**High-level flat-push palletizer for filled bags**

**Who needs it and why**
- Feed, fertiliser and grain plants that still stack bags by hand.
- A small firm builds each line to order, about 30 a year, and erects it at the customer's site.
- Bags are gathered into a layer high up, and the layer is pushed flat over the pallet.

**Bags and pallets**
- Woven bags, typically 600 × 400 × 140 mm and 20 kg, five to a layer; others up to 400 mm wide, 180 mm thick and 50 kg.
- Layers are interlocked, so some bags lie crosswise.
- Wooden pallets 144 mm high, 1,000 to 1,200 mm each way.
- Pallet load 2,000 kg; stack up to 1,600 mm high with its pallet.

**Output**
- 1,000 bags an hour, two shifts a day.
- At least five empty pallets in reserve.

**Site**
- Floor space 18 × 8 m, headroom 4.2 m, flat floor, no pit.
- Complete line no heavier than 7 t.
- No section longer than 7 m for transport.
- Indoors, dusty.

**Connections**
- Bags arrive lying flat on the customer's belt, 700 mm above the floor.
- Trucks bring empty pallets and collect full ones.
- 380 V three-phase, 13 kW; compressed air at 0.8 MPa.

**People**
- Nobody may reach the moving pallet lift: guard it to ISO 13855. The site fences the rest.
- Maintenance under a raised load must be safe.
- Operators need a place to stand to clear jams along the high bag path.

The designer's answer:

**From bags an hour to seconds a layer**

At 1,000 bags an hour a bag comes every 3.6 s and a layer of five every 18 s. The heaviest layer weighs 250 kg. Eight such layers make 2,000 kg, so a pallet takes 144 s, including the change to the next one.

I put the bag path at 2,590 mm. The pallet stands on rollers at 650 mm, which leaves room for a full stack below the layer. An incline at 28° takes the bags up. Square rollers under a pressing belt then shake them flat, with a gap of about 100 to 250 mm. Three short belts space, shift and turn the bags, and a longer one gathers the layer.

For crosswise bags I could put a fixed post at the belt's edge and let each bag swing round it. That gives only a quarter turn, and where the bag ends up depends on its filling. I choose a servo-driven wheel with two paddles that straddle the bag. A 50 kg bag rubs with about 0.4 × 490 N × 0.25 m = 49 N m. The geared servo gives 86 N m, and twice that briefly. A cylinder lifts the wheel 250 mm to let the bag go. Ahead of it, a rack-driven slide moves bags ±340 mm sideways with 1.1 kN.

The gathering belt must slip under a waiting layer: (0.25 + 0.3) × 2,450 N = 1,350 N. Its 129 N m at an 82 mm radius gives 1,570 N.

**Pushing and dropping**

The pusher has a stroke of 3,470 mm and moves the layer over the last 3,145 mm or so. Sliding takes about 0.3 × 2,450 = 740 N, and 65 N m at a pulley radius of 60 mm gives 1,080 N at 0.88 m/s. A rigid blade would block the gathering belt until it came back, another 4 s. Mine swings up on an air cylinder and returns over the next bags. Its home lies behind the belt's rear edge, so it can swing down there.

The floor under the layer has to vanish. One plate would travel 1,500 mm, taking 2.5 s at 0.6 m/s, and would need all its parking room on one side. Two opposed plates travel 750 mm each in 1.25 s. Both are clamped to one toothed belt, on opposite runs, so they share a motor and stay in step. It pulls 90 N m / 60 mm = 1,500 N against the same 740 N of sliding. Each plate is a 2 mm stainless skin on four 40 × 40 × 2 tubes. Three of them carry half the layer, 409 N each over a span of 1,740 mm: about 127 N m / 3.5 cm³ = 36 MPa.

Before the plates open, three cylinder-driven plates square the layer against the blade with 1.7 kN each. Collars on their guide rods set the travel for each pallet size.

The pusher sets the cycle at about 12 s: push 4.8, square 1.5, then 5.8 to swing the blade up, return and swing it down. Opening the plates, dropping and lowering the layer and closing again take 4.5 s and fit within that return. Eight layers take 97 s, which leaves 47 s for changing the pallet.

**Holding two tonnes over a flat floor**

The lift travels 1,720 mm. A single-stage hydraulic ram below the bed would be longer than that when shut, and the rollers come down to 650 mm, so it would need a pit. Four roller chains beside the tower's posts need none.

A counterweight for the carriage and half the load would weigh about 515 + 1,000 = 1,500 kg and push the line past 7 t. I leave it out and pay with motor size. Full load needs (2,000 + 515) × 9.81 × 0.0864 m = 2,130 N m. A 5.5 kW brake motor at 70:1 gives 2,400 N m and 0.19 m/s. That is 13% in hand, before friction and the empty pallet's own weight.

Each 87 kN chain carries 6.2 kN. The gearbox sits on the front shaft, and a heavier 116 kN chain takes half the torque to the rear one, pulling 12.3 kN. This bends the 60 mm shaft with about 2.2 kN m; at the keyway that is 2.2 kN m / 18.3 cm³ = 120 MPa, before the notch is counted. At 25 pallets an hour on two shifts the shaft turns some 600,000 times a year, and each turn reverses its bending, mostly at less than full load. So these two shafts are of quenched and tempered 42CrMo4.

An overspeed brake of 3,400 N m on the rear shaft can hold the full load if the gearbox fails. For work underneath, two 16 mm pins go through the lift tracks below the carriage's rollers.

Under the layer, a full pallet 1,000 mm long stands on just two bed rollers, 9.8 kN each. Their 30 mm axles see 4.9 kN × 66 mm / 2.65 cm³ = 122 MPa and tilt about 1.4°, so the rollers run on self-aligning bearings, which allow 1.5°. A pallet 1,200 mm long always has three rollers or more, and the tilt stays near 1°.

Empty pallets wait in a magazine. Forks hold the stack by its second pallet while chains carry the lowest one away.

**Building thirty a year**

No piece repays a die or a mould. Frames are sawn S235 tube, welded and painted; plates are laser cut, and folded where they need stiffness. The tower's fascia and the incline's guides have round holes in one place and slots elsewhere, so that they still fit a welded frame. Bags slide on stainless 304. Gearmotors, bearing units, chains, belts, cylinders and controls are bought.

The tower travels as two welded portals and four bolted side members. The conveyor frames part from their trestles. The longest section, which carries the gathering, turning and shifting belts, is 6.3 m.

On site the portals are stood up and tied, then the carriage, lift shafts and chains go in. The head follows, then its plates and squarers, the bag line with the pusher above it, the magazine and the outfeed, and last the railings, stair, cabinet, barriers and wiring. Drums go into open slots in their side plates, so one can be changed without taking the frame apart.

Motor leads run in trays along the bag line and the pusher's rail, and those of the pallet rollers and the magazine on the floor. Shorter moves get by with hanging loops, and two energy chains serve the long ones: one takes the bed motor's cable and the pallet stop's hoses to the carriage, the other the blade's hoses to the pusher.

**Against the brief**

- Output: met on paper, at 12 s a layer against 18; to be tested with real bags, and with the line stopping each time a truck refills the magazine through its moved grid.
- Bags: met. The pusher trolley clears the belt by 202 mm and the turning paddles open to 480 mm.
- Pallets: met for every width, as guides, ramps and squarers adjust from 1,000 to 1,200 mm. For length it is met at 1,000 and 1,200 mm only: the pallet stop has just those two seats, and a length in between needs more holes.
- Pallet load: missed for pallets 1,000 mm long. Each roller bearing under them would carry 4.9 kN, slightly over the 4.7 kN or so that is the usual static rating of this sealed size, so the pallet rollers must get stronger self-aligning bearings, whose rating and permitted tilt have to be checked. For pallets 1,200 mm long it is to be tested, as the lift's margin is thin.
- Stack height: met. The lowest beam over the exit leaves 1,820 mm.
- Reserve: met; six pallets stand within the lower guides.
- Two shifts: shaft life to be tested.
- Space: met, at about 16.1 × 6.9 m and 3.65 m with the turner raised. No pit is needed.
- Mass: not yet shown. I budget 5.8 t with barriers and some goods; the pieces add up nearer 6.3 t. The changes asked for in this list must fit in the 0.7 t or so that is left. To be weighed.
- Transport: met, 6.3 m.
- Dust: the induction motors are IP55 and the cabinet IP54, but no class is set for the two servos; to be tested.
- Infeed: met; the incline's low end lies at about 665 mm, a 35 mm step down.
- Supply: the motors add up to 17 kW. They never all run at full load, but the 13 kW is to be measured. The air supply suits the cylinders, which work at 0.6 MPa.
- Work under a raised load: met only with the pallet taken off, at 2.5 kN on each pin. With a full one, the M20 stud of the roller that rests on a pin would see 12.3 kN × 29 mm / 0.47 cm³ = 760 MPa, so the bed must be emptied first. Props under the carriage's frame must replace the pins, sized for the full (2,000 + 515) × 9.81 = 24.7 kN.
- ISO 13855: missed. Front and rear beams stand at 300, 700 and 1,100 mm, but less than 200 mm from the carriage. A three-beam grid needs 850 mm plus the stopping allowance. The three barriers don't make up for that. Fixed panels must close the lift's front and rear, and the grids where pallets enter and leave, which stand as near, must move out at least that far, at the magazine to beyond the waiting stack, with panels along the way between. Whether the exit's grid then stays clear of a full pallet waiting on the outfeed depends on the lift's stopping time, which has to be measured. The model below has none of the changes asked for in this list, and it can't be released without them.
- Jam access: partly missed. A 600 mm walkway serves the turning, spacing and flattening sections but stops short of the gathering belt, and the press's actuator narrows it to about 440 mm at one place. Its handrail is only about 700 mm high, its left end is open and the stair has no rail. These need raising and closing before anyone works there, with a guardrail 1,100 mm high to ISO 14122-3. The gathering belt needs a railed platform of its own, clear of the pusher, and the actuator must move off the walkway.

design.py (build123d, millimetres) builds the pieces and their assembly, and ends with product, the parts list, where each made piece names the folder of its shop programs. Its other words: bodies: what moves as one, the first standing still; joins: how the copies of a body hold; joints: a tree, each at 0 in the pose drawn; stops: copies that meet at the end of a range; loops: pins that close a linkage; couples: gears, screws, belts and cables; cables: drawn only; order: each copy with the way it comes from, and how far; show: about six seconds of the product at work; stands: false if it is held, hung or bolted down; mounted: what a wall, door or bench holds; carries: the load of its use; yearly: how many are made in a year; spec: the ratings, loads, sizes and flows of such a product; drives: what moves each axis; tools: tool points with their payload. Part 1 of 6:

FILE: design.py
"""High-level flat-push bag palletizer. X runs along the pallet line, Y from front to back; the origin is under the middle of the tower."""
import functools
import math
from collections import namedtuple
from contextlib import contextmanager

from build123d import *


X, Y, Z = Vector(1, 0, 0), Vector(0, 1, 0), Vector(0, 0, 1)
SIDES = (-1, 1)
CORNERS = [(i, j) for j in SIDES for i in SIDES]


def box(w, h, wall):
    return {"type": "box", "w": w, "h": h, "wall": wall, "r": 2 * wall}


def channel(w, h, wall):
    return {"type": "channel", "w": w, "h": h, "wall": wall}


def grid(a, b, x=0, y=0):
    return [(x + i * a / 2, y + j * b / 2) for i, j in CORNERS]


def ring(d, count, start=0):
    return [(d / 2 * math.cos(math.radians(start + 360 * k / count)), d / 2 * math.sin(math.radians(start + 360 * k / count))) for k in range(count)]


def row(count, pitch, middle=0):
    return [middle + (k - (count - 1) / 2) * pitch for k in range(count)]


# Finishes
WHITE, YELLOW, GREY, DARK, BLUE = "#e6e4e1 paint", "#eeb000 paint", "#c6c6c0 paint", "#2b2c2e paint", "#1d6488 paint"
SILVER, PEBBLE = "#c9cbd0 paint", "#8f8d7c paint"

# Stock sections
TOWER_TUBE = box(160, 160, 3.5)
TOWER_TIE = box(160, 160, 2.5)
HEAD_CHANNEL = channel(160, 60, 6)
WALK_CHANNEL = channel(120, 40, 5)
TRACK = channel(63, 40, 5)  # cold drawn, as for mast rollers
CARRIAGE_TUBE = box(80, 150, 3)
BEARER_TUBE = box(80, 120, 4)
OUTFEED_TUBE = box(50, 160, 3)
GUIDE_TUBE = box(140, 80, 2)
LINE_TUBE = box(100, 120, 2)
LEG_TUBE = box(100, 100, 2)
TUBE_120X50 = box(120, 50, 2.5)
TUBE_100X40 = box(100, 40, 3)
TUBE_80X50 = box(80, 50, 3)
TUBE_80X40 = box(80, 40, 2)
TUBE_80 = box(80, 80, 3)
SQUARE_TUBE = box(80, 80, 2)
TUBE_60X100 = box(60, 100, 3)
TUBE_60X40 = box(60, 40, 2.5)
TUBE_50X100 = box(50, 100, 3)
TUBE_50 = box(50, 50, 2)
RIM_TUBE = box(50, 50, 3)
TUBE_45X75 = box(45, 75, 2)
TUBE_40 = box(40, 40, 2)
STRAND_TUBE = box(60, 100, 2.5)
GUIDE_RAIL_TUBE = box(30, 50, 1.5)
WALK_TUBE = box(60, 120, 2)
STOP_TUBE = box(60, 30, 3)
RAIL_TUBE = {"type": "tube", "d": 38, "wall": 1.5}
BALUSTER_TUBE = {"type": "tube", "d": 32, "wall": 1.5}
DRUM_TUBE = {"type": "tube", "d": 160, "wall": 2.5}
ROLLER_TUBE = {"type": "tube", "d": 140, "wall": 4}
SPACER_TUBE = {"type": "tube", "d": 36, "wall": 2.5}
HOLDER_TUBE = {"type": "tube", "d": 22, "wall": 2.5}
SLEEVE_TUBE = {"type": "tube", "d": 19, "wall": 2.5}
BAR_60, BAR_50, BAR_40, BAR_34, BAR_30, BAR_25, BAR_16 = ({"type": "round", "d": d} for d in (60, 50, 40, 34, 30, 25, 16))
FLAT_30 = {"type": "rect", "w": 20, "h": 30}
CARRIER_BAR = {"type": "rect", "w": 40, "h": 50}
STOP_BAR = {"type": "rect", "w": 80, "h": 40}
BELT_ANGLE = {"type": "angle", "w": 105, "h": 105, "wall": 8}
BEND_RATIO = 1.5  # inside radius of a fold, in thicknesses
EDGE_BREAK = 0.3  # all cut and sawn edges are brushed by hand before coating; drawn only on the large sheets that hands meet

# Threads, keys and common fittings; every screw that has no lock nut is set with thread locker
PITCH = {5: 0.8, 6: 1, 8: 1.25, 10: 1.5, 12: 1.75, 14: 2, 16: 2, 18: 1, 20: 2.5}  # M18 x 1 is the sensors' thread
CLEAR = {5: 5.5, 6: 6.6, 8: 9, 10: 11, 12: 13.5, 14: 15.5, 16: 17.5, 20: 21}
RIVET_HOLE = {6: 9, 8: 11}
ACCESS_HOLE = 19  # lets a cap screw through a tube's near wall
SLOT_TRAVEL = 2  # each way, in the screw slots of long sheets; the heads cover them
Key = namedtuple("Key", "w h length depth long")  # long: its length in a gearbox
KEYS = {22: Key(6, 6, 32, 3.5, 32), 30: Key(8, 7, 36, 4, 80), 60: Key(18, 11, 70, 7, 160)}  # DIN 6885, by shaft
ROLLER_D, ROLLER_GAP, ROLLER_TREAD, ROLLER_SHIMS = 52, 50, (18, 38), 4  # track roller; the gap runs from its seat to the back of its track
BUFFER_D, BUFFER_H, BUFFER_STUD = 40, 30, 23
STOP_DEPTH, STOP_L, BUFFER_OFFSET = TRACK["wall"] + STOP_BAR["h"] / 2, TRACK["w"] - 2 * TRACK["wall"], 2  # a stop block in its track
BUFFER_FACE = STOP_BAR["w"] / 2 + BUFFER_H
ROLLER_STOP = ROLLER_D / 2 + BUFFER_FACE
FLANGE_HOLES, TAKE_UP_HOLES, FLANGE_T = [(-58.5, 0), (58.5, 0)], [(-70, -42), (-70, 42)], 14  # 206 bearing units
SHAFT_END, SHAFT_SLOT, TAKE_UP_SLOT, SHAFT_HOLE, SPIGOT_HOLE = 45, 40, 70, 50, 46
STAND_OFF = 110  # from a side plate to its shaft-mounted gearbox
PIN_D, PIN_L, PIN_THREAD, PIN_PLAY = 12, 20, 16, 0.5  # ISO 7379 shoulder screws in the cylinders' eyes
HINGE_PIN_D, HINGE_PIN_L, HINGE_M, HINGE_THREAD = 16, 25, 12, 18  # ISO 7379 shoulder screws in the bushed hinges
BUSH_D, LEVER_T = 20, 10
TAB_T, TAB_REACH, SENSOR_L, SENSOR_GAP = 6, 45, 45, 4  # sensors and their tabs
WASHER_T, TAPPED_T = 2, 10  # an M10 washer; a tapped pad on a thin wall
PULLEY_R, TOOTHED_T, TOOTHED_W = 60, 5, 30
CLAMP_T, CLAMP_HOLES = 22, grid(60, 46)
Chain = namedtuple("Chain", "pitch teeth r tip h w tooth hub hub_l")
LIFT_CHAIN = Chain(31.75, 17, 86.4, 95, 30, 44, 18, 110, 70)  # ISO 606 20A
SMALL_CHAIN = Chain(15.875, 18, 45.7, 50, 15, 20, 9, 64, 40)  # ISO 606 10A
WEAR_T, WEAR_LIP, WEAR_SUNK = 10, 8, 5  # plastic chain guides
ECHAIN_R, ECHAIN_H, ECHAIN_END, ECHAIN_HOLES = 64, 30, 45, [(-10, 0), (10, 0)]  # energy chains and their end brackets
Worm = namedtuple("Worm", "centres r w flange motor length hand arm outlet", defaults=[1])
PLATE_WORM = Worm(90, 103, 130, 200, 175, 340, 1, (200, 0))
INCLINE_WORM = PLATE_WORM._replace(length=320, hand=-1, arm=(-40, 290))
GROUPING_WORM = INCLINE_WORM._replace(arm=(-290, -50), outlet=-1)
BELT_WORM = Worm(63, 72, 110, 160, 140, 260, -1, (-50, 120))
SHAKER_WORM = BELT_WORM._replace(hand=1, arm=(50, 120))
INLINE_HOLES, INLINE_SPIGOT, INLINE_REACH = ring(165, 4, 45), 130, 30  # IEC 60072 flange FF165
MOTOR_PLATE_T, MOTOR_TRAVEL, PILLARS, PILLAR_L = 10, 4, [(0, -92), (0, 92)], 45
SERVO_HOLES, SERVO_PILOT, SERVO_SHAFT = ring(100, 4), 60, 38
CAP_L, PISTON_L, SPIGOT_D, CYLINDER_HOLES = 40, 41, 45, grid(56.5, 56.5)  # ISO 15552, bore 63
BUSH_HOLES, BUSH_L, BUSH_FLANGE, COLLAR_L = ring(60, 4, 45), 159, 10, 15  # triple linear bush 25, from its seat
Guided = namedtuple("Guided", "bore stroke w t length plate rods rod holes rows screw sunk")
MAG_LIFT = Guided(80, 250, 200, 92, 310, 20, 78, 30, 53, (90, 170), 10, 14)
PALLET_STOP = Guided(32, 175, 112, 48, 220, 20, 39, 20, 22, (30, 150), 6, 10)

# Working heights
PALLET_Z, BAG_Z = 650, 2590

# Goods
GOODS_X, PALLET_SIZE, PALLET_RUN, BAG_SIZE, BAG_BULGE = 2780, (1200, 1000, 144), 400, (600, 400, 140), 4
SHORT_PALLET = (PALLET_SIZE[0] - 1000) / 2  # the pallet stop has a second seat so much further in, for a pallet 1000 long
PALLET_LANE, LANE_TRAVEL = PALLET_SIZE[1] / 2 + 10, 100  # side guides as set for this pallet; their slots open to one 1200 wide

# Tower
TOWER_W, TOWER_D, TOWER_H = 2450, 3000, 3200
POST = TOWER_TUBE["w"]
POST_X, POST_Y = (TOWER_W - POST) / 2, (TOWER_D - POST) / 2
INNER_X, INNER_Y, UNDER_TOP = POST_X - POST / 2, POST_Y - POST / 2, TOWER_H - POST
FOOT_T, CAP_T, BASE_TOP = 10, 4, 205
FASCIA_Z, FASCIA_H, COVER_T = 2470, 565, 1.5
FASCIA_SCREWS_X, FASCIA_SCREWS_Z = row(5, 515), (2495, 3000)
COVER_TOP, COVER_Y, COVER_SCREWS_Z = 2800, 1065, (350, 1350, 2350)
COVER_SCREW_Y, PANEL_SCREW_Y, PANEL_W, PANEL_T = INNER_Y + 25, TOWER_D / 2 - 24, 210, 3
COVERED = [(-1, -1), (-1, 1), (1, 1)]
SENSOR_POST_X, SENSOR_POST_TOP = 640, 790
EYE_AIM = 6.5  # the pallet eye is turned toward the coming pallet
SPLICE_Y, SPLICE_T, SPLICE_BOLTS = 1060, 10, grid(206, 100)  # the tower travels as two portals and four side members
HANGER_X, HANGER_Y, HANGER_BOLTS, HANGER_FOOT_T = {-1: POST_X + POST, 1: POST_X}, 920, 200, 8

# Lift
LIFT_STROKE, OVERTRAVEL, FIRST_LAYER = 1720, 1710, 1700  # at FIRST_LAYER an empty pallet stands 44 under the plates' ribs
COUPLING_LINKS = 168
LIFT_Y = math.floor((COUPLING_LINKS - LIFT_CHAIN.teeth) * LIFT_CHAIN.pitch / 2) / 2
LIFT_Z, IDLER_Z, CHAIN_X, LINK_CHAIN_X = 2930, 320, 1080, 990
LIFT_PLATE_X, LIFT_PLATE_T, LIFT_BEARING_HOLES = 1142, 10, grid(143, 143)  # 212 bearing units
LIFT_BOX_X, LIFT_BOX_W, LIFT_ARM = -990, 230, (-80, 220)
CATCH_X, CATCH_W, CATCH_D = -950, 90, 290
LIFT_HOUSING, LIFT_TAKE_UP, JACK_LUG, JACK_SCREW = 175, (-4, 10), 120, 12  # jack screws push the shafts apart to tension the coupling chain
SLACK_Z, SLACK_RAIL_L, SLACK_SCREWS = LIFT_Z - LIFT_CHAIN.r - LIFT_CHAIN.h / 2 - WEAR_T, 1800, row(5, 400)
IDLER_REACH, LIFT_TRACK_X, LIFT_ROLLERS_Z, CARRIER_BOLTS_Z = 35, 1185, (275, 555), (510, 600)
ANCHOR_REACH, ANCHOR_W, ANCHOR_L, ANCHOR_BOLTS, BRACKET_T = 60, 56, 130, (-40, 40), 20
CARRIER_Y, BEAM_FACE_Y = INNER_Y - ROLLER_GAP - CARRIER_BAR["h"] / 2, LIFT_Y + CARRIAGE_TUBE["w"] / 2
LIFT_STOP_Z = LIFT_ROLLERS_Z[1] + LIFT_STROKE + ROLLER_STOP
LIFT_ECHAIN_X, LIFT_ECHAIN_Y, LIFT_TOW = 1105, 1035, (990, 470)
LIFT_TOW_Y, LIFT_ECHAIN_Z = LIFT_ECHAIN_Y - 2 * ECHAIN_R - ECHAIN_H, LIFT_TOW[1] + LIFT_STROKE / 2

# Carriage and pallet rollers
BEAM_Z, STRUTS_X, CHORD_Z, BEARER_Z = 555, row(3, 410), 90, 360
ROLLER_PITCH, ROLLER_Z, ROLLER_HALF, CHAIN_ROOM, CHAIN_ROWS = 24 * SMALL_CHAIN.pitch, PALLET_Z - ROLLER_TUBE["d"] / 2, 700, 56, (17, 43)  # two ISO 606 10A chains run side by side
AXLE_SHIM, AXLE_PLAY = 1.5, 0.5  # at each end of a roller
HUB_L, HUB_FLANGE, BEARING_D, BEARING_W = 24, 4, 62, 20
BEARING_SEAT = BEARING_D - 0.02  # 62 M7 for a 2206
HUB_BORE, HUB_CHAMFER, HUB_PLAY, ROUND_HUB, SQUARE_HUB = 55, 0.8, 0.2, (ROLLER_TUBE["d"], ROLLER_TUBE["d"] - 2 * ROLLER_TUBE["wall"]), (108, 76)  # flange and spigot
BED_X = row(6, ROLLER_PITCH)
BED_TOP, AXLE_PLATE_T, BED_GUIDE_X = 520, 8, row(3, 2 * ROLLER_PITCH)
BED_POST_Y, BED_POST_TOP, BED_GUIDE_Z, LANE_T = 730, 674, (660, 694), 5
PALLET_STOP_AT = (PALLET_SIZE[0] / 2 + BUFFER_FACE, 688, 720)  # its buffer meets a corner block when the pallet is under the layer
BED_MOTOR = (BED_X[-1] - 0.6 * ROLLER_PITCH, ROLLER_Z - 0.8 * ROLLER_PITCH)

# Outfeed
OUTFEED_MID = 2470
OUTFEED_X = row(7, ROLLER_PITCH, OUTFEED_MID)
OUTFEED_ENDS, OUTFEED_Z, OUTFEED_LEGS_X = row(2, 2600, OUTFEED_MID), 560, (1400, 3720)
OUTFEED_MOTOR = (OUTFEED_X[-1], ROLLER_Z - ROLLER_PITCH)
OUTFEED_TIES_Z = (65, 330)
OUTFEED_EYE = (3450, PALLET_Z + 11)  # it looks at the pallet's runner, which has no gaps
AXLE_SLEEVE_D, AXLE_GRIP = 40, 6  # a sleeve through the side at each axle end, and its floor under the screw's head
OUTFEED_TOP, GUARD_SCREWS, GUARD_SCREW_Y, GUARD_LOW = OUTFEED_Z + OUTFEED_TUBE["h"] / 2, row(6, ROLLER_PITCH), 18, 60
PAD_T = 6  # foot of a light leg

# Head and sliding plates
HEAD_HALF, HEAD_WEB_Y, HEAD_Z, HEAD_TOP, RIM_Y = 2260, 940, 2590, 2720, 975
HEAD_LOW, RIM_Z, RIM_X = HEAD_Z - HEAD_CHANNEL["w"] / 2, HEAD_TOP - 25, HEAD_HALF - 25
SILL_Y, GATE_X = 960, 775  # the rear channel is open between the gate sides for the bags
PLATE_DRIVE_X, PLATE_IDLER_X, PLATE_BELT_Y = -2140, 2080, -820
PLATE_CHEEK_Y = PLATE_BELT_Y + 60  # a cheek carries a third bearing close behind each pulley
CHEEK_SCREWS = [(-tube["w"] - 30, z + 16 - JACK_SCREW - HEAD_Z) for tube, z in ((TUBE_60X40, HEAD_LOW - 20), (RIM_TUBE, RIM_Z))]  # into lugs on the end tie and the end rim
PLATE_W, PLATE_STROKE, PLATE_TOP, SKIN_T = 900, 750, BAG_Z - 10, 2
PLATE_TRACK_Z, SIDE_BAR_T, SIDE_BAR_H = HEAD_LOW + TRACK["w"] / 2, 20, 64
PLATE_HALF = HEAD_WEB_Y - ROLLER_GAP - SIDE_BAR_T
PLATE_MID = PLATE_W / 2 + 2
PLATE_ROLLER = PLATE_MID - ROLLER_STOP
PLATE_RIBS = row(4, 220)
PLATE_STOP_X = PLATE_MID + PLATE_ROLLER + PLATE_STROKE + ROLLER_STOP
BELT_ARM_END, BELT_CLAMP_AT = PLATE_W / 2 + 15, 58
SQUARE_STROKE, SQUARE_TRAVEL, SQUARE_Z, SQUARE_RODS, MOUNT_T, SQUARE_T = 250, 150, 2765, 330, 8, 5  # collars set the travel for the pallet in use
SQUARE_REACH, SQUARE_HALF = 99, 450
SQUARE_X, SQUARE_Y = (size / 2 + SQUARE_TRAVEL + SQUARE_T + SQUARE_REACH - MOUNT_T / 2 for size in PALLET_SIZE[:2])

# Railings and barriers
HOOP_R, STANCHION_FLANGE_T, PEG_H = 76, 8, 80
NOTCH_STEP = (RAIL_TUBE["d"] - BALUSTER_TUBE["d"]) / 2  # a notch sits this much deeper on the thinner tube
RAIL_TOP, RAIL_LOW, SIDE_RAIL_W, END_RAIL_W = 3290, 2845, 780, 1830
SIDE_RAIL_X, PEG_PLAY = RIM_X - SIDE_RAIL_W / 2, RAIL_TUBE["d"] - 2 * RAIL_TUBE["wall"] - BAR_34["d"]
BARRIER_W, BARRIER_TOP, BARRIER_MID, BARRIER_LOW, BARRIER_FOOT = 2450, 1390, 1145, 280, 420
BARRIERS = [(20, -1770, 0), (-1680, 2220, 90), (-60, 4700, 0)]
BARRIER_STRUT = (170, 60)  # run and angle

# Pusher
PUSH_STROKE, PUSH_RAIL_X, PUSH_RAIL_Y, PUSH_LOW, PUSH_TRACK_Z = 3470, 820, (520, 4780), 2800, 2835
PUSH_BELT_X, PUSH_BELT_Z, PUSH_IDLER_Y, PUSH_DRIVE_Y, PUSH_TIE_Y = 675, 2930, 760, 4670, 4535
PUSH_PLATES_X = (PUSH_BELT_X - 45, PUSH_RAIL_X + 40)  # inner faces of the bearing plates to either side of a drive pulley
PUSH_IDLER_REACH, IDLER_FOOT_HOLES, IDLER_FOOT_Z, IDLER_TRAVEL, IDLER_STUD = 60, (-70, 70), PUSH_LOW + 80 + TAPPED_T, 10, 37
TROLLEY_HALF = PUSH_RAIL_X - 40 - ROLLER_GAP - SIDE_BAR_T
TROLLEY_ROLLERS_Y, TROLLEY_BEAM_Y = (4130, 4540), 4440
TROLLEY_TOP = PUSH_BELT_Z - PULLEY_R - (TOOTHED_T + CLAMP_T) / 2 - TAPPED_T
BLADE_Y, BLADE_Z, BLADE_W, BLADE_T, BLADE_STROKE, BLADE_PINS = 3960, 2825, 1240, 4, 80, 440  # it swings down behind the belt's rear edge
BLADE_HALF, BLADE_STOP_AT = 650, (45 + BLADE_T, -18)
SADDLE_T, SADDLE_BOLTS = 8, (-45, 45)
BLADE_H, BLADE_FOOT = BLADE_Z + 5 - BAG_Z - 10, (BLADE_Y - BLADE_STROKE / 2 + BLADE_PINS, BLADE_Z + BLADE_STROKE / 2)
PUSH_STOPS_Y = (TROLLEY_ROLLERS_Y[0] - PUSH_STROKE - ROLLER_STOP, TROLLEY_ROLLERS_Y[1] + ROLLER_STOP)
RAIL_TRAY_X, RAIL_TRAY_W, RAIL_TRAY_L, RAIL_TRAYS_Y = PUSH_RAIL_X + 40, 90, 1330, row(2, 1340, 2440)
TABLE_W, TABLE_T, TABLE_FRONT, TABLE_BOLTS, TABLE_BOLT_Z = 1500, 3, 680, row(4, 320), HEAD_LOW + 35
TROUGH_W, TROLLEY_SIDE_TOP, TOW_Z, TOW_SCREWS = 65, 40, 2885, (-22, 22)
PUSH_ECHAIN = (-PUSH_RAIL_X - 40 - TROUGH_W / 2, TROLLEY_BEAM_Y - PUSH_STROKE / 2, TOW_Z - 2 * ECHAIN_R - ECHAIN_H)

# Bag line
LINE_Y, LINE_HALF, LINE_LOW, LINE_TOP = 3145, 635, 2280, 2400
TRESTLES_X, END_TRESTLE_X, TIES_Z = (row(3, 1700, 3205), row(3, 1700, 6860)), -1160, (515, 1420)
LINE_ENDS = (750, 5052, 8760)
LEG_HEAD, LEG_HEAD_T, BEAM_PAD_T, LEG_BOLTS = (170, 100), 10, 12, [(-69, 0), (69, 0)]  # the conveyors travel apart from their trestles
UPRIGHT_HALF = 667  # from the line's middle to the posts that stand on its beams
SIDE_T, WIDE_HALF, NARROW_HALF, WIDE_BELT, NARROW_BELT, BELT_T, BED_T, DRUM_GAP, DISC_T = 6, 595, 325, 1150, 600, 4, 2, 12, 8
DRUM_R = DRUM_TUBE["d"] / 2
V_GUIDE, GROOVE_W, RIB_T, RIB_PITCH = (13, 8), 16, 4, 400  # a strip inside each belt runs in a groove of its drums and bed
SADDLES_Y, TABLE_BACK = (RIM_Y, LINE_Y - UPRIGHT_HALF, LINE_Y + UPRIGHT_HALF), LINE_Y - WIDE_HALF - SIDE_T
TRAY_W, TRAY_L, TRAY_Y, TRAY_Z, TRAYS_X = 200, 1830, LINE_Y + LINE_HALF + 50, 2325, ((-135, 2095, 3930), (5990, 7905))
GUIDE_T, DRIVE_ROLLER_HALF, PRESS_LUG_HALF = 3, 510, UPRIGHT_HALF - 20 - SIDE_BAR_T
DRUM_Z = BAG_Z - BELT_T - DRUM_R
GROUPING_X, GROUPING_L, BELT_L, BELTS_X = -1000, 2295, 1630, row(3, 1825, 3315)
SIDE_ENDS, BAG_STOP = (85, 105), (-BLADE_W / 2 - 30, BAG_Z + 45)  # a side plate beyond its head and tail drums
BAG_GUIDE_Z, GUIDE_EDGE, GUIDE_STRAP = 68, 11, 50  # the flat belts' guides reach down the side plates on straps
LONG_GUIDE_SCREWS, SHORT_GUIDE_SCREWS = ([(x, z) for x in stations for z in (0, BAG_GUIDE_Z)] for stations in ((200, 800, 1400), (1200, 1400)))
SHAKER_PITCH, SHAKER_Z = 12 * SMALL_CHAIN.pitch, BAG_Z - 50
SHAKER_X, SHAKER_GUARD_SCREWS = row(10, SHAKER_PITCH, 7837), [(n * SHAKER_PITCH, 12) for n in (2.5, 5.5, 8.5)]
PRESS_POSTS_X, PRESS_TOP, PRESS_PIVOT, PRESS_TILT = (7205, 8270), 3190, (8330, 2974), 6
PRESS_L, PRESS_ARM, PRESS_NOSE = 1560, 1340, 210
PRESS_PLAY = 1  # at each end of the pivot bar, between its welded lugs
GAP_PLATE_T = 10  # under the boss that the gap actuator stands on
GAP_FOOT, GAP_STROKE, GAP_SHUT, GAP_REACH = (6790, 2340), 175, 403, LINE_HALF + LINE_TUBE["w"] / 2 + GAP_PLATE_T + STAND_OFF
INCLINE_X, INCLINE_L, INCLINE_ANGLE, INCLINE_SCREWS = 8870, 4100, 28, [(x, BAG_GUIDE_Z) for x in row(4, 1200, 2050)]
INCLINE_LEG_X, INCLINE_LEG_H, INCLINE_TAIL_X, INCLINE_BASE_Z = 9620, 2110, 12560, 290
GUSSET_X, INCLINE_DEPTH, INCLINE_STOP = 12400, 88, 3400
GANTRY_X, GANTRY_TOP = (1880, 4750), 3230
LAMP_AT = (GANTRY_X[0] - 15, LINE_Y + UPRIGHT_HALF, GANTRY_TOP)
TURNER_X, TURNER_OFFSET, TURNER_STROKE, TURNER_RODS, TURNER_Z, WHEEL_D, WHEEL_T = 1990, 160, 250, 200, 2850, 660, 4
TURNER_REACH = GANTRY_TOP + HEAD_CHANNEL["wall"] - TURNER_Z
PADDLE_GAP, PADDLE_TRAVEL, PADDLE_HALF, PADDLE_BOLTS = BAG_SIZE[1] + 30, 25, 480, (-150, 150)  # the slots open to bags 450 wide
PADDLE_PAD_Y = PADDLE_GAP / 2 + LANE_T + 15
WHEEL_HUB, WHEEL_KEYWAY = (58, 34, 22), 13.8  # diameter, length and bore; DIN 6885 keyway
SHIFT_X, SHIFT_STROKE, SHIFT_RAIL_X, SHIFT_LANE, PINION_R, PINION_X = 3150, 340, 55, 480, 20, 8
BLOCK_L, BLOCK_H, BLOCK_HOLES, RAIL_SCREWS = 92, 30, grid(32, 50), [*row(3, 180), *row(2, 840)]  # size 20 profile rail
BLOCKS_Y = row(2, 180)  # on each rail
SLIDE_SCREWS = [(i * SHIFT_RAIL_X + a, y + b) for i in SIDES for y in BLOCKS_Y for a, b in BLOCK_HOLES]
RACK_PITCH_LINE = 8  # from the middle of a rack 20 x 20, module 2
RACK_X, BRIDGE_TOP, SLIDE_T = PINION_X - PINION_R - RACK_PITCH_LINE, GANTRY_TOP + HEAD_CHANNEL["h"], 10
SHIFT_STOP_Y, YOKE_REACH = SHIFT_STROKE + BLOCKS_Y[1] + BLOCK_L / 2 + BUFFER_FACE, 95

# Walkway and stair
WALK_Y, WALK_Z, WALK_L, WALKS_X, DECK_T = 1860, 1710, 3720, (3250, 6975), 3
WALK_BACK = LINE_Y - LINE_HALF - LEG_TUBE["h"] / 2
JOIST_Y, WALK_MID = WALK_BACK - 60, WALK_Z - DECK_T - WALK_CHANNEL["w"] / 2
HANDRAIL_Z, STANCHIONS, STANCHION_BOLTS = 2390, row(7, 595), (-40, 40)
BRACE_RUN, BRACE_ANGLE = 510, 51
STAIR_X, STAIR_ANGLE, TREADS_Z = WALKS_X[1] + WALK_L / 2, 49, row(5, 300, 780)
STAIR_W, STAIR_BOLTS = WALK_BACK - WALK_Y, (-180, 180)
STAIR_Z, STAIR_HALF, STANCHION_LOW = WALK_MID - 10, STAIR_W / 2 - 27, WALK_MID - 35

# Pallet magazine
STRANDS_Y = row(4, 315)  # the outer chains lie under the outer runners of pallets 1000 to 1200 wide; the inner ones carry cross boards
STRAND_ENDS, MAG_LEGS_X, MAG_GUIDES_X = (-3400, -1160), (-3060, -2185, -1475), row(3, 935, -2265)
STRAND_MID, STRAND_L, STRAND_SCREWS = sum(STRAND_ENDS) / 2, STRAND_ENDS[1] - STRAND_ENDS[0] - 160, row(4, 660)
STRAND_TOP, RETURN_T = PALLET_Z - SMALL_CHAIN.h - WEAR_T, 15
RETURN_SCREWS = [(x, 0) for x in row(2, 80, STRAND_L / 2 - 80)]  # the return strip is fast where the chain runs onto it, and free to grow toward the tail
STRAND_Z, STRAND_LOW, MAG_HALF = PALLET_Z - SMALL_CHAIN.r - SMALL_CHAIN.h / 2, STRAND_TOP - 100, STRANDS_Y[-1] + 30
MAG_GUIDE_Y, MAG_GUIDE_TOPS, MAG_RAIL_Z, GUIDE_FOOT, GUIDE_BOLTS = 690, (1600, 2020), 1600, (156, 160), grid(110, 124)
MAG_MOTOR, MAG_CHAIN_Y, KERB_Z, GUIDE_Z = (-1500, 218), 315, 825, STRAND_TOP + MOUNT_T
MAG_LEAN = -math.degrees(math.atan2(STRAND_ENDS[1] - MAG_MOTOR[0], STRAND_Z - MAG_MOTOR[1]))  # of the drive chain
STATION_X, YOKE_HALF, YOKE_T, MAG_BRIDGE_Z = -2640, 265, 12, 610
RAMP_T, RAMP_BOLTS_Z, END_STOP_X = 10, (685, 795), STATION_X - PALLET_SIZE[0] / 2
FORK_Y, FORK_Z, FORK_EYE, FORK_BACK, FORK_H, FORK_L = 500, 495, 22, 155, 490, 750
FORK_TAIL, FORK_STROKE, FORK_SHUT, FINGER_L, FINGER_T, FINGERS_X = 170, 100, 300, 250, 15, (-215, 215)
FORK_SWING, FORK_FOOT = 2 * math.degrees(math.atan(FORK_STROKE / 2 / FORK_TAIL)), (FORK_Y - FORK_STROKE / 2 - FORK_SHUT, FORK_Z - FORK_TAIL)
LIFT_BODY_Z = MAG_BRIDGE_Z - MAG_LIFT.plate

# Cabinet, as seen from its door
CABINET_AT, CABINET_W, CABINET_D, CABINET_H = (1110, 2870, 0), 800, 350, 2270
DOOR_Z, DOOR_T, DOOR_SCREWS = (100, 2130), 22, [(-380, 400), (-380, 1830), (380, 1115)]
SCREEN_AT, STOP_AT, BUTTONS_AT = (0, 1790), (240, 1430), [(x, y) for y in (1570, 1430) for x in (-160, 0)]
Device = namedtuple("Device", "w h d places")
ISOLATOR = Device(110, 160, 110, [(270, 1950)])
BREAKERS = Device(430, 90, 80, [(-40, 1950)])
SUPPLY = Device(70, 125, 125, [(290, 1680)])
PLC = Device(330, 100, 80, [(50, 1680)])
SAFETY = Device(140, 110, 115, [(-210, 1680)])
LIFT_INVERTER = Device(170, 300, 190, [(250, 1330)])
SERVO_DRIVE = Device(60, 170, 175, [(x, 1330) for x in (90, 0)])
RESISTOR = Device(100, 300, 50, [(-160, 1330)])
INVERTER = Device(80, 170, 150, [(x, y) for y in (950, 620) for x in row(4, 150, 40)])
STARTERS = Device(220, 140, 110, [(50, 350)])
TERMINALS = Device(50, 1860, 60, [(-330, 1130)])
GLAND_PLATE, GLAND_HOLES = Device(76, 190, 20, [(30, y) for y in (400, 1700, 1940, 640, 1460)]), [(x, y) for y in row(6, 28) for x in row(2, 28)]
VALVES, VALVE_COUNT = Device(260, 110, 90, [(190, 1300)]), 10
VENTS_AT = [(205, 300), (205, 2130)]
FAN = Device(200, 200, 60, VENTS_AT[:1])
AIR_SET = Device(170, 220, 80, [(190, 900)])

# Safety devices
STOP_BOX, LIGHT_GRID = Device(70, 70, 60, []), Device(30, 850, 40, [])
GRID_Y, GRID_Z, ENTRY_GRID_Z = 1440, 700, 1130  # ISO 13855: beams at 300, 700 and 1100 above the floor
STOP_BOX_Z, WALK_STOP_Z = 1400, 2900
LOCK_PIN_D, LOCK_HOLE, LOCK_Z, LOCK_DEPTH, HOLDER_Z = 16, 17, 1880, 21, 1700


# ---------------------------------------------------------------- Features

PIECES = {}


def listed(title, **entry):
    def enter(make):
        make = functools.cache(make)
        make.title = title or make.__name__[5:].replace("_", " ").capitalize()
        PIECES[make.title] = entry if "bought" in entry else {"folder": make.__name__[5:], **entry}
        return make
    return enter


def made(finish, material="mild steel S235"):
    return listed(None, material=material, finish=finish)


def bought(name, grams, finish="steel", material="steel", **more):
    return listed(None, bought=name, grams=grams, finish=finish, material=material, **more)


def brushed(t):
    """Breaks the outline of a sheet of that thickness on both faces; as_cut gives the piece before."""
    def finish(make):
        @functools.wraps(make)
        def finished():
            with BuildPart() as p:
                add(make())
                cuts = [f for f in p.faces() if 2 * f.area < t * f.outer_wire().length]
                rims = {e for f in cuts for e in f.edges()}
                chamfer([e for f in p.faces() if f not in cuts for e in f.outer_wire().edges() if e in rims], EDGE_BREAK)
            return p.part
        finished.as_cut = make
        return finished
    return finish


def threads(d, z0, z1, points=((0, 0),), male=False):
    return [{"male": male, "d": d, "pitch": PITCH[d], "from": [x, y, z0], "to": [x, y, z1]} for x, y in points]


def disc(d, z0, z1, points=((0, 0),), plane=Plane.XY, mode=Mode.ADD):
    with Locations(*[plane.location * Pos(x, y, (z0 + z1) / 2) for x, y in points]):
        Cylinder(d / 2, abs(z1 - z0), mode=mode)


def hole(d, z0, z1, points=((0, 0),), plane=Plane.XY):
    disc(d, z0, z1, points, plane, Mode.SUBTRACT)


def slab(w, h, z0, z1, points=((0, 0),), r=0, plane=Plane.XY, mode=Mode.ADD):
    with BuildSketch(plane.offset(z0)) as outline:
        with Locations(*points):
            RectangleRounded(w, h, r) if r else Rectangle(w, h)
    extrude(outline.sketch, z1 - z0, dir=plane.z_dir, mode=mode)


def pocket(w, h, z0, z1, points=((0, 0),), r=0, plane=Plane.XY):
    slab(w, h, z0, z1, points, r, plane, Mode.SUBTRACT)


def profile(corners, t, r=3):
    with BuildSketch() as outline:
        Polygon(*corners, align=None)
        if r:
            fillet(outline.vertices(), r)
    extrude(outline.sketch, t, dir=Z)


def oblong(a, b, d, z0, z1, plane=Plane.XY, mode=Mode.ADD):
    with BuildSketch(plane.offset(z0)) as outline:
        SlotCenterPoint(((a[0] + b[0]) / 2, (a[1] + b[1]) / 2), b, d)
    extrude(outline.sketch, z1 - z0, dir=plane.z_dir, mode=mode)


def screw_slots(d, t, points, datum):
    """In a long sheet: round holes at x = datum place it, and its other screws sit in slots along X."""
    hole(CLEAR[d], 0, t, [(x, y) for x, y in points if x == datum])
    for x, y in points:
        if x != datum:
            oblong((x - SLOT_TRAVEL, y), (x + SLOT_TRAVEL, y), CLEAR[d], 0, t, mode=Mode.SUBTRACT)


def hexagon(flats, z0, z1, points=((0, 0),), plane=Plane.XY, mode=Mode.ADD):
    with BuildSketch(plane.offset(z0)) as outline:
        with Locations(*points):
            RegularPolygon(flats / 2, 6, major_radius=False)
    extrude(outline.sketch, z1 - z0, dir=plane.z_dir, mode=mode)


def stock(section, z0, z1):
    """A length of tube, bar, channel or angle along Z."""
    kind, w, h, wall = (section.get(k) for k in ("type", "w", "h", "wall"))
    with BuildSketch(Plane.XY.offset(z0)) as outline:
        if kind in ("round", "tube"):
            Circle(section["d"] / 2)
            if wall:
                Circle(section["d"] / 2 - wall, mode=Mode.SUBTRACT)
        elif kind == "box":
            RectangleRounded(w, h, section["r"])
            RectangleRounded(w - 2 * wall, h - 2 * wall, section["r"] - wall, mode=Mode.SUBTRACT)
        elif kind == "rect":
            Rectangle(w, h)
        else:
            corner = (Align.MIN if kind == "angle" else Align.CENTER, Align.MIN)
            Rectangle(w, h, align=corner)
            with Locations((wall if kind == "angle" else 0, wall)):
                Rectangle(w if kind == "angle" else w - 2 * wall, h, align=corner, mode=Mode.SUBTRACT)
    extrude(outline.sketch, z1 - z0)


def sawn(section, z0, z1=None):
    """A plain sawn length, from z0 to z1, or z0 to each side of its middle."""
    with BuildPart() as p:
        stock(section, *((-z0, z0) if z1 is None else (z0, z1)))
    return p.part


def flat(w, h, t, d=0, points=(), r=4):
    """A rectangular plate with one size of hole."""
    with BuildPart() as p:
        slab(w, h, 0, t, r=r)
        if d:
            hole(d, 0, t, points)
    return p.part


def strut(section, run, angle):
    """A slanted member, mitred to an upright face at its start and to a level face at its end."""
    length, a = run / math.cos(math.radians(angle)), math.radians(angle)
    with BuildPart() as p:
        stock(section, -2 * section["w"], length + 2 * section["w"])
        split(bisect_by=Plane((0, 0, 0), z_dir=(-math.sin(a), 0, math.cos(a))))
        split(bisect_by=Plane((0, 0, length), z_dir=(-math.cos(a), 0, -math.sin(a))))
    return p.part


def folded(line, t, x0, x1):
    """Sheet folded along X; line is the middle of its thickness in Y and Z."""
    with BuildSketch(Plane.YZ.offset(x0)) as section:
        with BuildLine():
            FilletPolyline(*line, radius=(BEND_RATIO + 0.5) * t)
        trace(line_width=t)
    extrude(section.sketch, x1 - x0, dir=X)


def hoop(width, height, pegged=False):
    """A railing tube bent to a U that stands on its ends, or is screwed to two pegs."""
    with BuildPart() as p:
        with BuildLine(Plane.XZ) as line:
            FilletPolyline((-width / 2, 0), (-width / 2, height), (width / 2, height), (width / 2, 0), radius=HOOP_R)
        with BuildSketch(), Locations((-width / 2, 0)):
            Circle(RAIL_TUBE["d"] / 2)
            Circle(RAIL_TUBE["d"] / 2 - RAIL_TUBE["wall"], mode=Mode.SUBTRACT)
        sweep(path=line.line)
        if pegged:
            hole(CLEAR[8], -width / 2, width / 2, [(0, PEG_H / 2)], Plane.YZ)
    return p.part


def notched(span, both=True):
    """A railing tube along Z, notched to the 38 tubes that cross it along X at span and at 0."""
    with BuildPart() as p:
        stock(BALUSTER_TUBE, 12 if both else 0, span - 12)
        hole(RAIL_TUBE["d"], -20, 20, [(0, span), (0, 0)][:1 + both], Plane.YZ)
    return p.part


def key_seat(d, z, mode=Mode.SUBTRACT, long=False):
    """The keyway, or the key, on the +Y side of a shaft along Z."""
    key = KEYS[d]
    half = ((key.long if long else key.length) - key.w) / 2
    oblong((z - half, 0), (z + half, 0), key.w, d / 2 - key.depth, d / 2 - key.depth + key.h, Plane.ZX, mode)


def keyed_bore(d, z0, z1):
    key = KEYS[d]
    top = d / 2 - key.depth + key.h + 0.3
    hole(d, z0, z1)
    pocket(key.w, top, z0, z1, [(0, top / 2)])


def shaft(half, worm=None, keys=()):
    """A 30 shaft for bearings on faces at half to each side, with a gearbox beyond the +Z one."""
    with BuildPart() as p:
        stock(BAR_30, -half - SHAFT_END, half + (STAND_OFF + worm.w if worm else SHAFT_END))
        for z in keys:
            key_seat(30, z)
        if worm:
            key_seat(30, half + STAND_OFF + worm.w / 2, long=True)
    return p.part


def inside_seats(d, points, plane):
    """In a tube: holes for screws that bear inside its far wall, reached through the wall that the plane faces."""
    hole(CLEAR[d], -POST, 0, points, plane)
    hole(ACCESS_HOLE, 0, POST, points, plane)


def bearing_bolt(holes):
    return 14 if holes is FLANGE_HOLES else 10


def bearing_seat(x, y, holes, slot=SHAFT_SLOT, way=(0, 1)):
    """In a side plate: the slot that a shaft drops into, and its bearing's bolt holes."""
    oblong((x, y), (x + 300 * way[0], y + 300 * way[1]), slot, 0, SIDE_T, mode=Mode.SUBTRACT)
    hole(CLEAR[bearing_bolt(holes)], 0, SIDE_T, [(x + a, y + b) for a, b in holes])


def cylinder_seat(spread, t, plane=Plane.XY):
    """In a mount: the holes for a 63 cylinder and a linear bush to each side of it."""
    hole(SPIGOT_HOLE, 0, t, [(x, 0) for x in row(3, spread)], plane)
    hole(CLEAR[8], 0, t, CYLINDER_HOLES, plane)
    hole(6, 0, t, [(i * spread + x, y) for i in SIDES for x, y in BUSH_HOLES], plane)


def motor_seat(t, lean=0):
    """Slots for a flange motor's spigot and bolts; it slides along them to tension its chain."""
    for d, points in ((INLINE_SPIGOT + 0.5, [(0, 0)]), (CLEAR[10], INLINE_HOLES)):
        for x, y in points:
            oblong((x, y - MOTOR_TRAVEL), (x, y + MOTOR_TRAVEL), d, 0, t, Plane.XY.rotated((0, 0, lean)), Mode.SUBTRACT)


# ---------------------------------------------------------------- Bought parts

@functools.cache
def screw(kind, d, length):
    standard = {"Bolt": "ISO4017", "Cap screw": "ISO4762", "Button screw": "ISO7380"}[kind]

    @listed(f"{kind} M{d}x{length}", bought=f"{standard} M{d}x{length}")
    def make():
        with BuildPart() as p:
            disc(d, -length, 0)
            if kind == "Bolt":
                flats, head = {6: (10, 4), 8: (13, 5.3), 10: (16, 6.4), 12: (18, 7.5), 14: (21, 8.8), 16: (24, 10)}[d]
                hexagon(flats, 0, head)
            elif kind == "Cap screw":
                disc({5: 8.5, 6: 10, 8: 13, 10: 16, 12: 18}[d], 0, d)
                hexagon(0.8 * d, 0.45 * d, d, mode=Mode.SUBTRACT)
            else:
                disc(1.75 * d, 0, 0.55 * d)
                fillet(p.edges().sort_by(Axis.Z)[-1], 0.45 * d)
                hexagon(0.6 * d, 0.2 * d, d, mode=Mode.SUBTRACT)
        return p.part
    make.travel = length + 5
    return make


bolt, cap_screw, button_screw = (functools.partial(screw, kind) for kind in ("Bolt", "Cap screw", "Button screw"))


@functools.cache
def lock_nut(d):
    @listed(f"Lock nut M{d}", bought=f"ISO7040 M{d}")
    def make():
        flats, h, top = {6: (10, 5.2, 7), 8: (13, 6.8, 9.2), 10: (16, 8.4, 11.4), 12: (18, 10.8, 14.4), 14: (21, 12.8, 17), 16: (24, 14.8, 19.6), 20: (30, 18, 24)}[d]
        with BuildPart() as p:
            hexagon(flats, 0, h)
            disc(0.9 * flats, h, top)
            hole(d, 0, top)
        return p.part
    return make


@functools.cache
def rivet_nut(d):  # its countersunk rim and the bulge that forms behind the wall are not drawn
    shank, length = {6: (7, 15), 8: (12, 22)}[d]

    @listed(f"Rivet nut M{d}", bought=f"flush steel rivet nut M{d}, knurled", grams=2 * d - 9, finish="zinc steel", material="steel", threads=threads(d, -shank, -length))
    def make():
        with BuildPart() as p:
            disc(RIVET_HOLE[d], -length, 0)
            hole(d + 0.6, -shank, 0)
            hole(d, -length, 0)
        return p.part
    return make


@listed("Washer M10", bought="ISO7089 M10")
def make_washer():
    with BuildPart() as p:
        disc(20, 0, WASHER_T)
        hole(10.5, 0, WASHER_T)
    return p.part


@functools.cache
def weld_nut(d):
    flats, h, grams = {10: (17, 8, 10), 14: (22, 11, 21)}[d]

    @listed(f"Weld nut M{d}", bought=f"weld nut DIN 929 M{d}", grams=grams, finish="steel", material="mild steel S235", threads=threads(d, 0, h))
    def make():
        with BuildPart() as p:
            hexagon(flats, 0, h)
            hole(d, 0, h)
        return p.part
    return make


@bought("weld-on earth stud M8 with nut and ring terminal", 16, material="mild steel S235")
def make_earth_stud():
    with BuildPart() as p:
        disc(16, 0, 5)
        hexagon(13, 5, 12)
        disc(8, 12, 18)
    return p.part


def shoulder_screw(d, length, thread, reach):
    head = {12: 9, 16: 11}[d]
    with BuildPart() as p:
        disc(thread, -reach, 0)
        disc(d - 0.05, 0, length)
        disc(1.5 * d, length, length + head)
        hexagon(d / 2, length + 4, length + head, mode=Mode.SUBTRACT)
    return p.part


@bought("shoulder screw ISO 7379 12 x 20, M10", 42, "blackened steel", threads=threads(10, 0, -PIN_THREAD, male=True))
def make_pivot_screw():
    return shoulder_screw(PIN_D, PIN_L, 10, PIN_THREAD)


@bought("shoulder screw ISO 7379 16 x 25, M12", 88, "blackened steel", threads=threads(HINGE_M, 0, -HINGE_THREAD, male=True))
def make_hinge_screw():
    return shoulder_screw(HINGE_PIN_D, HINGE_PIN_L, HINGE_M, HINGE_THREAD)


@bought("sintered bronze bush 16 x 20 x 20", 15, "bronze", "sintered bronze")
def make_pivot_bush():
    with BuildPart() as p:
        disc(BUSH_D + 0.04, 0, SIDE_BAR_T)
        chamfer(p.edges().filter_by(GeomType.CIRCLE), 0.4)
        hole(HINGE_PIN_D, 0, SIDE_BAR_T)
    return p.part


@bought("combined track roller 52 with side roller, eccentric collar and shim pack 0 to 8, sealed, M20 stud", 520, threads=threads(20, 0, -20, male=True))
def make_track_roller():  # the shims set the side roller to the web of a welded track; drawn as one with its stud
    side_d, web = 22, ROLLER_GAP - TRACK["wall"] - 0.3
    with BuildPart() as p:
        disc(ROLLER_D, *ROLLER_TREAD)
        chamfer(p.edges().filter_by(GeomType.CIRCLE), 1)
        disc(32, ROLLER_TREAD[1], ROLLER_TREAD[1] + 2)
        disc(side_d, -7, 7, [(web - side_d / 2, 0)], Plane.ZX)
        hexagon(30, ROLLER_SHIMS, ROLLER_TREAD[0])
        disc(36, 0, ROLLER_SHIMS)
        disc(20, -20, 0)
    return p.part


@bought("rubber stop buffer 40 x 30 on a steel core, M8 x 23 stud", 110, "black rubber", "rubber NR", threads=threads(8, 0, -BUFFER_STUD, male=True))
def make_buffer():
    with BuildPart() as p:
        disc(BUFFER_D, 0, BUFFER_H)
        fillet(p.edges().sort_by(Axis.Z)[-1], 3)
        disc(8, -BUFFER_STUD, 0)
    return p.part


@bought("ribbed tube plug 38", 8, "black plastic", "LDPE")
def make_tube_plug():
    with BuildPart() as p:
        disc(RAIL_TUBE["d"] - 0.5, 0, 4)
        disc(RAIL_TUBE["d"] - 2 * RAIL_TUBE["wall"] + 0.08, -12, 0)
        hole(RAIL_TUBE["d"] - 9, -12, 0)
    return p.part


@bought("parallel key DIN 6885 A 8 x 7 x 36", 15)
def make_key():
    with BuildPart() as p:
        key_seat(30, 0, Mode.ADD)
    return p.part


@bought("parallel key DIN 6885 A 18 x 11 x 70", 100)
def make_lift_key():
    with BuildPart() as p:
        key_seat(60, 0, Mode.ADD)
    return p.part


@bought("parallel key DIN 6885 A 8 x 7 x 80", 34)
def make_gearbox_key():
    with BuildPart() as p:
        key_seat(30, 0, Mode.ADD, long=True)
    return p.part


@bought("parallel key DIN 6885 A 18 x 11 x 160", 240)
def make_lift_gearbox_key():
    with BuildPart() as p:
        key_seat(60, 0, Mode.ADD, long=True)
    return p.part


def race(bore, play=0.0, mode=Mode.ADD):
    """A bearing insert's inner ring with its ball track and collar, or the room for it."""
    disc(1.4 * bore + 2 * play, 2 - 40 * play, 0.7 * bore + 19, mode=mode)
    disc(1.7 * bore + 2 * play, 10 - play, 0.5 * bore + 9 + play, mode=mode)


def insert(bore):
    with BuildPart() as p:
        race(bore)
        hole(bore, 0, 70)
        chamfer(p.edges().filter_by(GeomType.CIRCLE).sort_by(SortBy.RADIUS)[:2], 0.8)
    return p.part


FLANGE_UNIT = "flange bearing unit UEFL206, sealed, with clamp collar"
TAKE_UP_UNIT = "take-up bearing unit UET206 in its frame, sealed, with clamp collar"
LIFT_UNIT = "flange bearing unit UEF212, sealed, with clamp collar"


@bought(FLANGE_UNIT, 700, "#55595e paint", "cast iron")
def make_flange_bearing():
    with BuildPart() as p:
        profile([(-80, -8), (0, -43), (80, -8), (80, 8), (0, 43), (-80, 8)], FLANGE_T, 10)
        disc(76, 0, 31)
        fillet(p.edges().sort_by(Axis.Z)[-1], 4)
        race(30, 0.05, Mode.SUBTRACT)
        hole(16, 0, FLANGE_T, FLANGE_HOLES)
    return p.part


@bought(FLANGE_UNIT, 200)
def make_flange_bearing_ring():
    return insert(30)


@bought(TAKE_UP_UNIT, 2000, "#85888e paint", "cast iron")
def make_take_up():
    with BuildPart() as p:
        slab(220, 108, 0, FLANGE_T, [(-50, 0)], 8)
        slab(84, 80, 0, 31, r=14)
        slab(12, 50, 0, 38, [(-122, 0)])
        disc(14, -158, -40, [(0, 25)], Plane.YZ)
        hexagon(20, -140, -128, [(0, 25)], Plane.YZ)
        race(30, 0.05, Mode.SUBTRACT)
        hole(CLEAR[10], 0, FLANGE_T, TAKE_UP_HOLES)
    return p.part


@bought(TAKE_UP_UNIT, 200)
def make_take_up_ring():
    return insert(30)


@bought(LIFT_UNIT, 3400, DARK, "cast iron")
def make_lift_bearing():
    with BuildPart() as p:
        slab(LIFT_HOUSING, LIFT_HOUSING, 0, 20, r=16)
        disc(140, 0, 48)
        fillet(p.edges().sort_by(Axis.Z)[-1], 6)
        race(60, 0.05, Mode.SUBTRACT)
        hole(CLEAR[16], 0, 20, LIFT_BEARING_HOLES)
    return p.part


@bought(LIFT_UNIT, 900)
def make_lift_bearing_ring():
    return insert(60)


ROLLER_BEARING = "self-aligning ball bearing 2206-2RS, 30 x 62 x 20"


def ball_rows(play=0.0, mode=Mode.ADD):
    """That bearing's inner ring with its balls, or the room for it."""
    disc(40 + 2 * play, 0, BEARING_W, mode=mode)
    disc(52 + 2 * play, 4 - play, BEARING_W - 4 + play, mode=mode)


@bought(ROLLER_BEARING, 130)
def make_roller_bearing_outer():
    with BuildPart() as p:
        disc(BEARING_D, 0, BEARING_W)
        chamfer(p.edges().filter_by(GeomType.CIRCLE), 0.6)
        ball_rows(0.05, Mode.SUBTRACT)
    return p.part


@bought(ROLLER_BEARING, 130)
def make_roller_bearing_inner():
    with BuildPart() as p:
        ball_rows()
        hole(BAR_30["d"] - 0.01, 0, BEARING_W)
    return p.part


def teeth(chain, z=0):
    """A plate wheel for that chain."""
    seat = 0.32 * chain.pitch
    with BuildSketch(Plane.XY.offset(z - chain.tooth / 2)) as wheel:
        Circle(chain.tip)
        with PolarLocations(chain.r, chain.teeth):
            Circle(seat, mode=Mode.SUBTRACT)
            Polygon((-0.5 * seat, -0.8 * seat), (1.2 * seat, -1.6 * seat), (1.2 * seat, 1.6 * seat), (-0.5 * seat, 0.8 * seat), align=None, mode=Mode.SUBTRACT)
    extrude(wheel.sketch, chain.tooth)


def sprocket(chain, bore):
    with BuildPart() as p:
        teeth(chain)
        disc(chain.hub, -chain.hub_l / 2, chain.hub_l / 2)
        keyed_bore(bore, -chain.hub_l / 2, chain.hub_l / 2)
    return p.part


@bought("sprocket 20A, 17 hardened teeth, keyed taper clamp bush 60", 5400, "blackened steel")
def make_lift_sprocket():
    return sprocket(LIFT_CHAIN, 60)


@bought("sprocket 10A, 18 hardened teeth, keyed taper clamp bush 30", 950, "blackened steel")
def make_sprocket():
    return sprocket(SMALL_CHAIN, 30)


@bought("weld-on double sprocket 10A, 18 teeth", 600, "zinc steel", "mild steel S235")
def make_roller_sprocket():
    with BuildPart() as p:
        for z in CHAIN_ROWS:
            teeth(SMALL_CHAIN, z)
        disc(74, 0, CHAIN_ROWS[1])
        hole(65, 0, CHAIN_ROOM)
    return p.part

def pulley(z=0):
    disc(2 * PULLEY_R, z - 18, z + 18)
    for i in SIDES:
        disc(2 * PULLEY_R + 8, z + i * 16.5, z + i * 18)


@bought("timing pulley HTD 8M-30, 48 teeth, keyed taper clamp bush 30", 2300, "blackened steel")
def make_pulley():
    with BuildPart() as p:
        pulley()
        disc(70, -20, 20)
        keyed_bore(30, -20, 20)
    return p.part


def stud(reach, play=0.0, mode=Mode.ADD):
    """An idler's stud with its bearing's inner rings, or the room for it."""
    disc(32 + 2 * play, 0, reach + 20, mode=mode)
    disc(44 + 2 * play, reach - 8 - play, reach + 8 + play, mode=mode)


def idler_stud(reach):
    with BuildPart() as p:
        stud(reach)
        disc(20, -IDLER_STUD, 0)
        hexagon(12, reach + 10, reach + 20, mode=Mode.SUBTRACT)
    return p.part


LIFT_IDLER, PUSH_IDLER = "idler sprocket 20A, 17 teeth, on ball bearing and M20 stud", "idler pulley HTD 8M-30, 48 teeth, on ball bearing and M20 stud"


@bought(LIFT_IDLER, 510, threads=threads(20, 0, -IDLER_STUD, male=True))
def make_lift_idler_stud():
    return idler_stud(IDLER_REACH)


@bought(LIFT_IDLER, 3300, "blackened steel")
def make_lift_idler():
    with BuildPart() as p:
        teeth(LIFT_CHAIN, IDLER_REACH)
        disc(80, IDLER_REACH - 16, IDLER_REACH + 16)
        stud(IDLER_REACH, 0.05, Mode.SUBTRACT)
    return p.part


@bought(PUSH_IDLER, 660, threads=threads(20, 0, -IDLER_STUD, male=True))
def make_pusher_idler_stud():
    return idler_stud(PUSH_IDLER_REACH)


@bought(PUSH_IDLER, 1200, "aluminium", "aluminium 6061-T6")
def make_pusher_idler():
    with BuildPart() as p:
        pulley(PUSH_IDLER_REACH)
        stud(PUSH_IDLER_REACH, 0.05, Mode.SUBTRACT)
    return p.part


def band(centres, inner, outer, width):
    oblong((0, 0), (centres, 0), 2 * outer, -width / 2, width / 2)
    oblong((0, 0), (centres, 0), 2 * inner, -width / 2, width / 2, mode=Mode.SUBTRACT)


def belt_loop(centres, r, t, width):
    with BuildPart() as p:
        band(centres, r, r + t, width)
    return p.part


def guided_belt(centres, width):  # its V-guide is drawn square
    with BuildPart() as p:
        band(centres, DRUM_R, DRUM_R + BELT_T, width)
        band(centres, DRUM_R - V_GUIDE[1], DRUM_R, V_GUIDE[0])
    return p.part


def chain_loop(chain, centres):
    with BuildPart() as p:
        band(centres, chain.r - chain.h / 2, chain.r + chain.h / 2, chain.w)
        oblong((0, 0), (centres, 0), 2 * chain.tip, -chain.tooth / 2 - 0.5, chain.tooth / 2 + 0.5, mode=Mode.SUBTRACT)
        gaps = row(int(centres / chain.pitch / 2), 2 * chain.pitch, centres / 2)
        pocket(chain.pitch, chain.tooth + 1, -2 * chain.r, 2 * chain.r, [(x, 0) for x in gaps], plane=Plane.XZ)
    return p.part


@bought("roller chain ISO 606 20A-1, 87 kN, 5.7 m", 22000, "blackened steel")
def make_lift_chain():  # it ends on the anchors' tension screws, and is drawn as a closed loop
    return chain_loop(LIFT_CHAIN, LIFT_Z - IDLER_Z)


@bought(f"heavy roller chain ISO 606 20AH-1 with through-hardened pins, 116 kN, {COUPLING_LINKS} links", 23000, "blackened steel")
def make_coupling_chain():
    return chain_loop(LIFT_CHAIN, 2 * LIFT_Y)


@bought("roller chain ISO 606 10A-1, 66 links", 1080, "blackened steel")
def make_roller_chain():
    return chain_loop(SMALL_CHAIN, ROLLER_PITCH)


@bought("roller chain ISO 606 10A-1, 42 links", 700, "blackened steel")
def make_shaker_chain():
    return chain_loop(SMALL_CHAIN, SHAKER_PITCH)


@bought("straight-plate conveyor chain C10A-1, 300 links", 5400, "blackened steel")
def make_strand_chain():
    return chain_loop(SMALL_CHAIN, STRAND_ENDS[1] - STRAND_ENDS[0])


@bought("roller chain ISO 606 10A-1, 82 links", 1340, "blackened steel")
def make_magazine_drive_chain():
    return chain_loop(SMALL_CHAIN, math.dist(MAG_MOTOR, (STRAND_ENDS[1], STRAND_Z)))


def chain_guide(chain, length, screws):
    """A grooved plastic rail along X, its screws sunk under the chain."""
    with BuildPart() as p:
        slab(length, chain.w + 18, 0, WEAR_T + WEAR_LIP)
        pocket(length, chain.w + 2, WEAR_T, WEAR_T + WEAR_LIP)
        hole(CLEAR[6], 0, WEAR_T, [(x, 0) for x in screws])
        hole(13, WEAR_SUNK, WEAR_T, [(x, 0) for x in screws])
    return p.part


@bought("UHMW-PE chain guide rail for 10A, 2080 long, counterbored", 990, "black plastic", "HDPE")
def make_strand_guide():
    return chain_guide(SMALL_CHAIN, STRAND_L, STRAND_SCREWS)


@bought("UHMW-PE chain guide rail for 20A, 1800 long, counterbored", 1260, "black plastic", "HDPE")
def make_coupling_chain_guide():
    return chain_guide(LIFT_CHAIN, SLACK_RAIL_L, SLACK_SCREWS)


@bought("UHMW-PE wear strip 48 x 15, 2080 long, with two M6 inserts", 1410, "black plastic", "HDPE", threads=threads(6, 0, RETURN_T, RETURN_SCREWS))
def make_return_strip():
    return flat(STRAND_L, 48, RETURN_T, 6, RETURN_SCREWS)


@bought("end bracket of an energy chain 40 x 28, bend radius 64", 30, "black plastic", "PA6-GF30")
def make_energy_chain_end():
    with BuildPart() as p:
        slab(40, ECHAIN_END + 12, 0, 4, [(0, (ECHAIN_END - 12) / 2)])
        slab(40, 30, 0, ECHAIN_H, [(0, ECHAIN_END - 15)])
        pocket(30, 30, 5, ECHAIN_H - 5, [(0, ECHAIN_END - 15)])
        hole(CLEAR[6], 0, 4, ECHAIN_HOLES)
    return p.part


@bought("toothed belt HTD 8M-30, steel cord, 8824 long", 1800, "black rubber", "TPU")
def make_plate_belt():  # its ends meet in a clamp; drawn as a smooth closed loop
    return belt_loop(PLATE_IDLER_X - PLATE_DRIVE_X, PULLEY_R, TOOTHED_T, TOOTHED_W)


@bought("toothed belt HTD 8M-30, steel cord, 8208 long", 1690, "black rubber", "TPU")
def make_pusher_belt():  # its ends meet in a clamp; drawn as a smooth closed loop
    return belt_loop(PUSH_DRIVE_Y - PUSH_IDLER_Y, PULLEY_R, TOOTHED_T, TOOTHED_W)


@bought("conveyor belt 1150 x 4, 3775 long, with V-guide 13 x 8 and hinged lacing", 19000, "black rubber", "rubber")
def make_flat_belt():
    return guided_belt(BELT_L, WIDE_BELT)


@bought("low-friction accumulating belt 1150 x 4, 5105 long, with V-guide 13 x 8 and hinged lacing", 25500, "black rubber", "rubber")
def make_grouping_belt():
    return guided_belt(GROUPING_L, WIDE_BELT)


@bought("conveyor belt 600 x 4, 3635 long, with V-guide 13 x 8 and hinged lacing", 9500, "black rubber", "rubber")
def make_press_belt():
    return guided_belt(PRESS_L, NARROW_BELT)


@bought("rough-top conveyor belt 600 x 4, 8715 long, with V-guide 13 x 8 and hinged lacing", 22500, "black rubber", "rubber")
def make_incline_belt():
    return guided_belt(INCLINE_L, NARROW_BELT)


@bought("belt clamp HTD 8M-30, toothed plate with back plate", 260, "aluminium", "aluminium 6061-T6")
def make_belt_clamp():
    with BuildPart() as p:
        slab(84, 62, 0, CLAMP_T, r=3)
        pocket(84, TOOTHED_W + 1, (CLAMP_T - TOOTHED_T) / 2, (CLAMP_T + TOOTHED_T) / 2)
        hole(CLEAR[6], 0, CLAMP_T, CLAMP_HOLES)
    return p.part


@bought("chain anchor block with a tension screw for each end of a 20A chain", 3600, "zinc steel", threads=threads(16, 0, 30, [(0, y) for y in ANCHOR_BOLTS]))
def make_chain_anchor():
    with BuildPart() as p:
        slab(ANCHOR_W, ANCHOR_L, 0, ANCHOR_REACH + 30, r=4)
        pocket(LIFT_CHAIN.h + 0.2, ANCHOR_L, ANCHOR_REACH - LIFT_CHAIN.w / 2 - 0.1, ANCHOR_REACH + LIFT_CHAIN.w / 2 + 0.1)
        hole(16, 0, 32, [(0, y) for y in ANCHOR_BOLTS])
    return p.part


def finned_motor(d, z0, z1, plane):
    """An IEC motor along the plane's normal: end shield, ribbed stator and fan cowl."""
    cowl = z1 - 0.27 * (z1 - z0)
    with BuildSketch(plane.offset(z0 + 25)) as ribs:
        Circle(d / 2 - 12)
        with PolarLocations(d / 2 - 9, 20, 9):
            Rectangle(14, 4)
    extrude(ribs.sketch, cowl - z0 - 25)
    disc(d - 16, z0, z0 + 25, plane=plane)
    disc(d, cowl, z1 - 12, plane=plane)
    with Locations(plane.offset(z1 - 6)):
        Cone(d / 2, d / 2 - 12, 12)
    hole(d - 50, z1 - 3, z1, plane=plane)
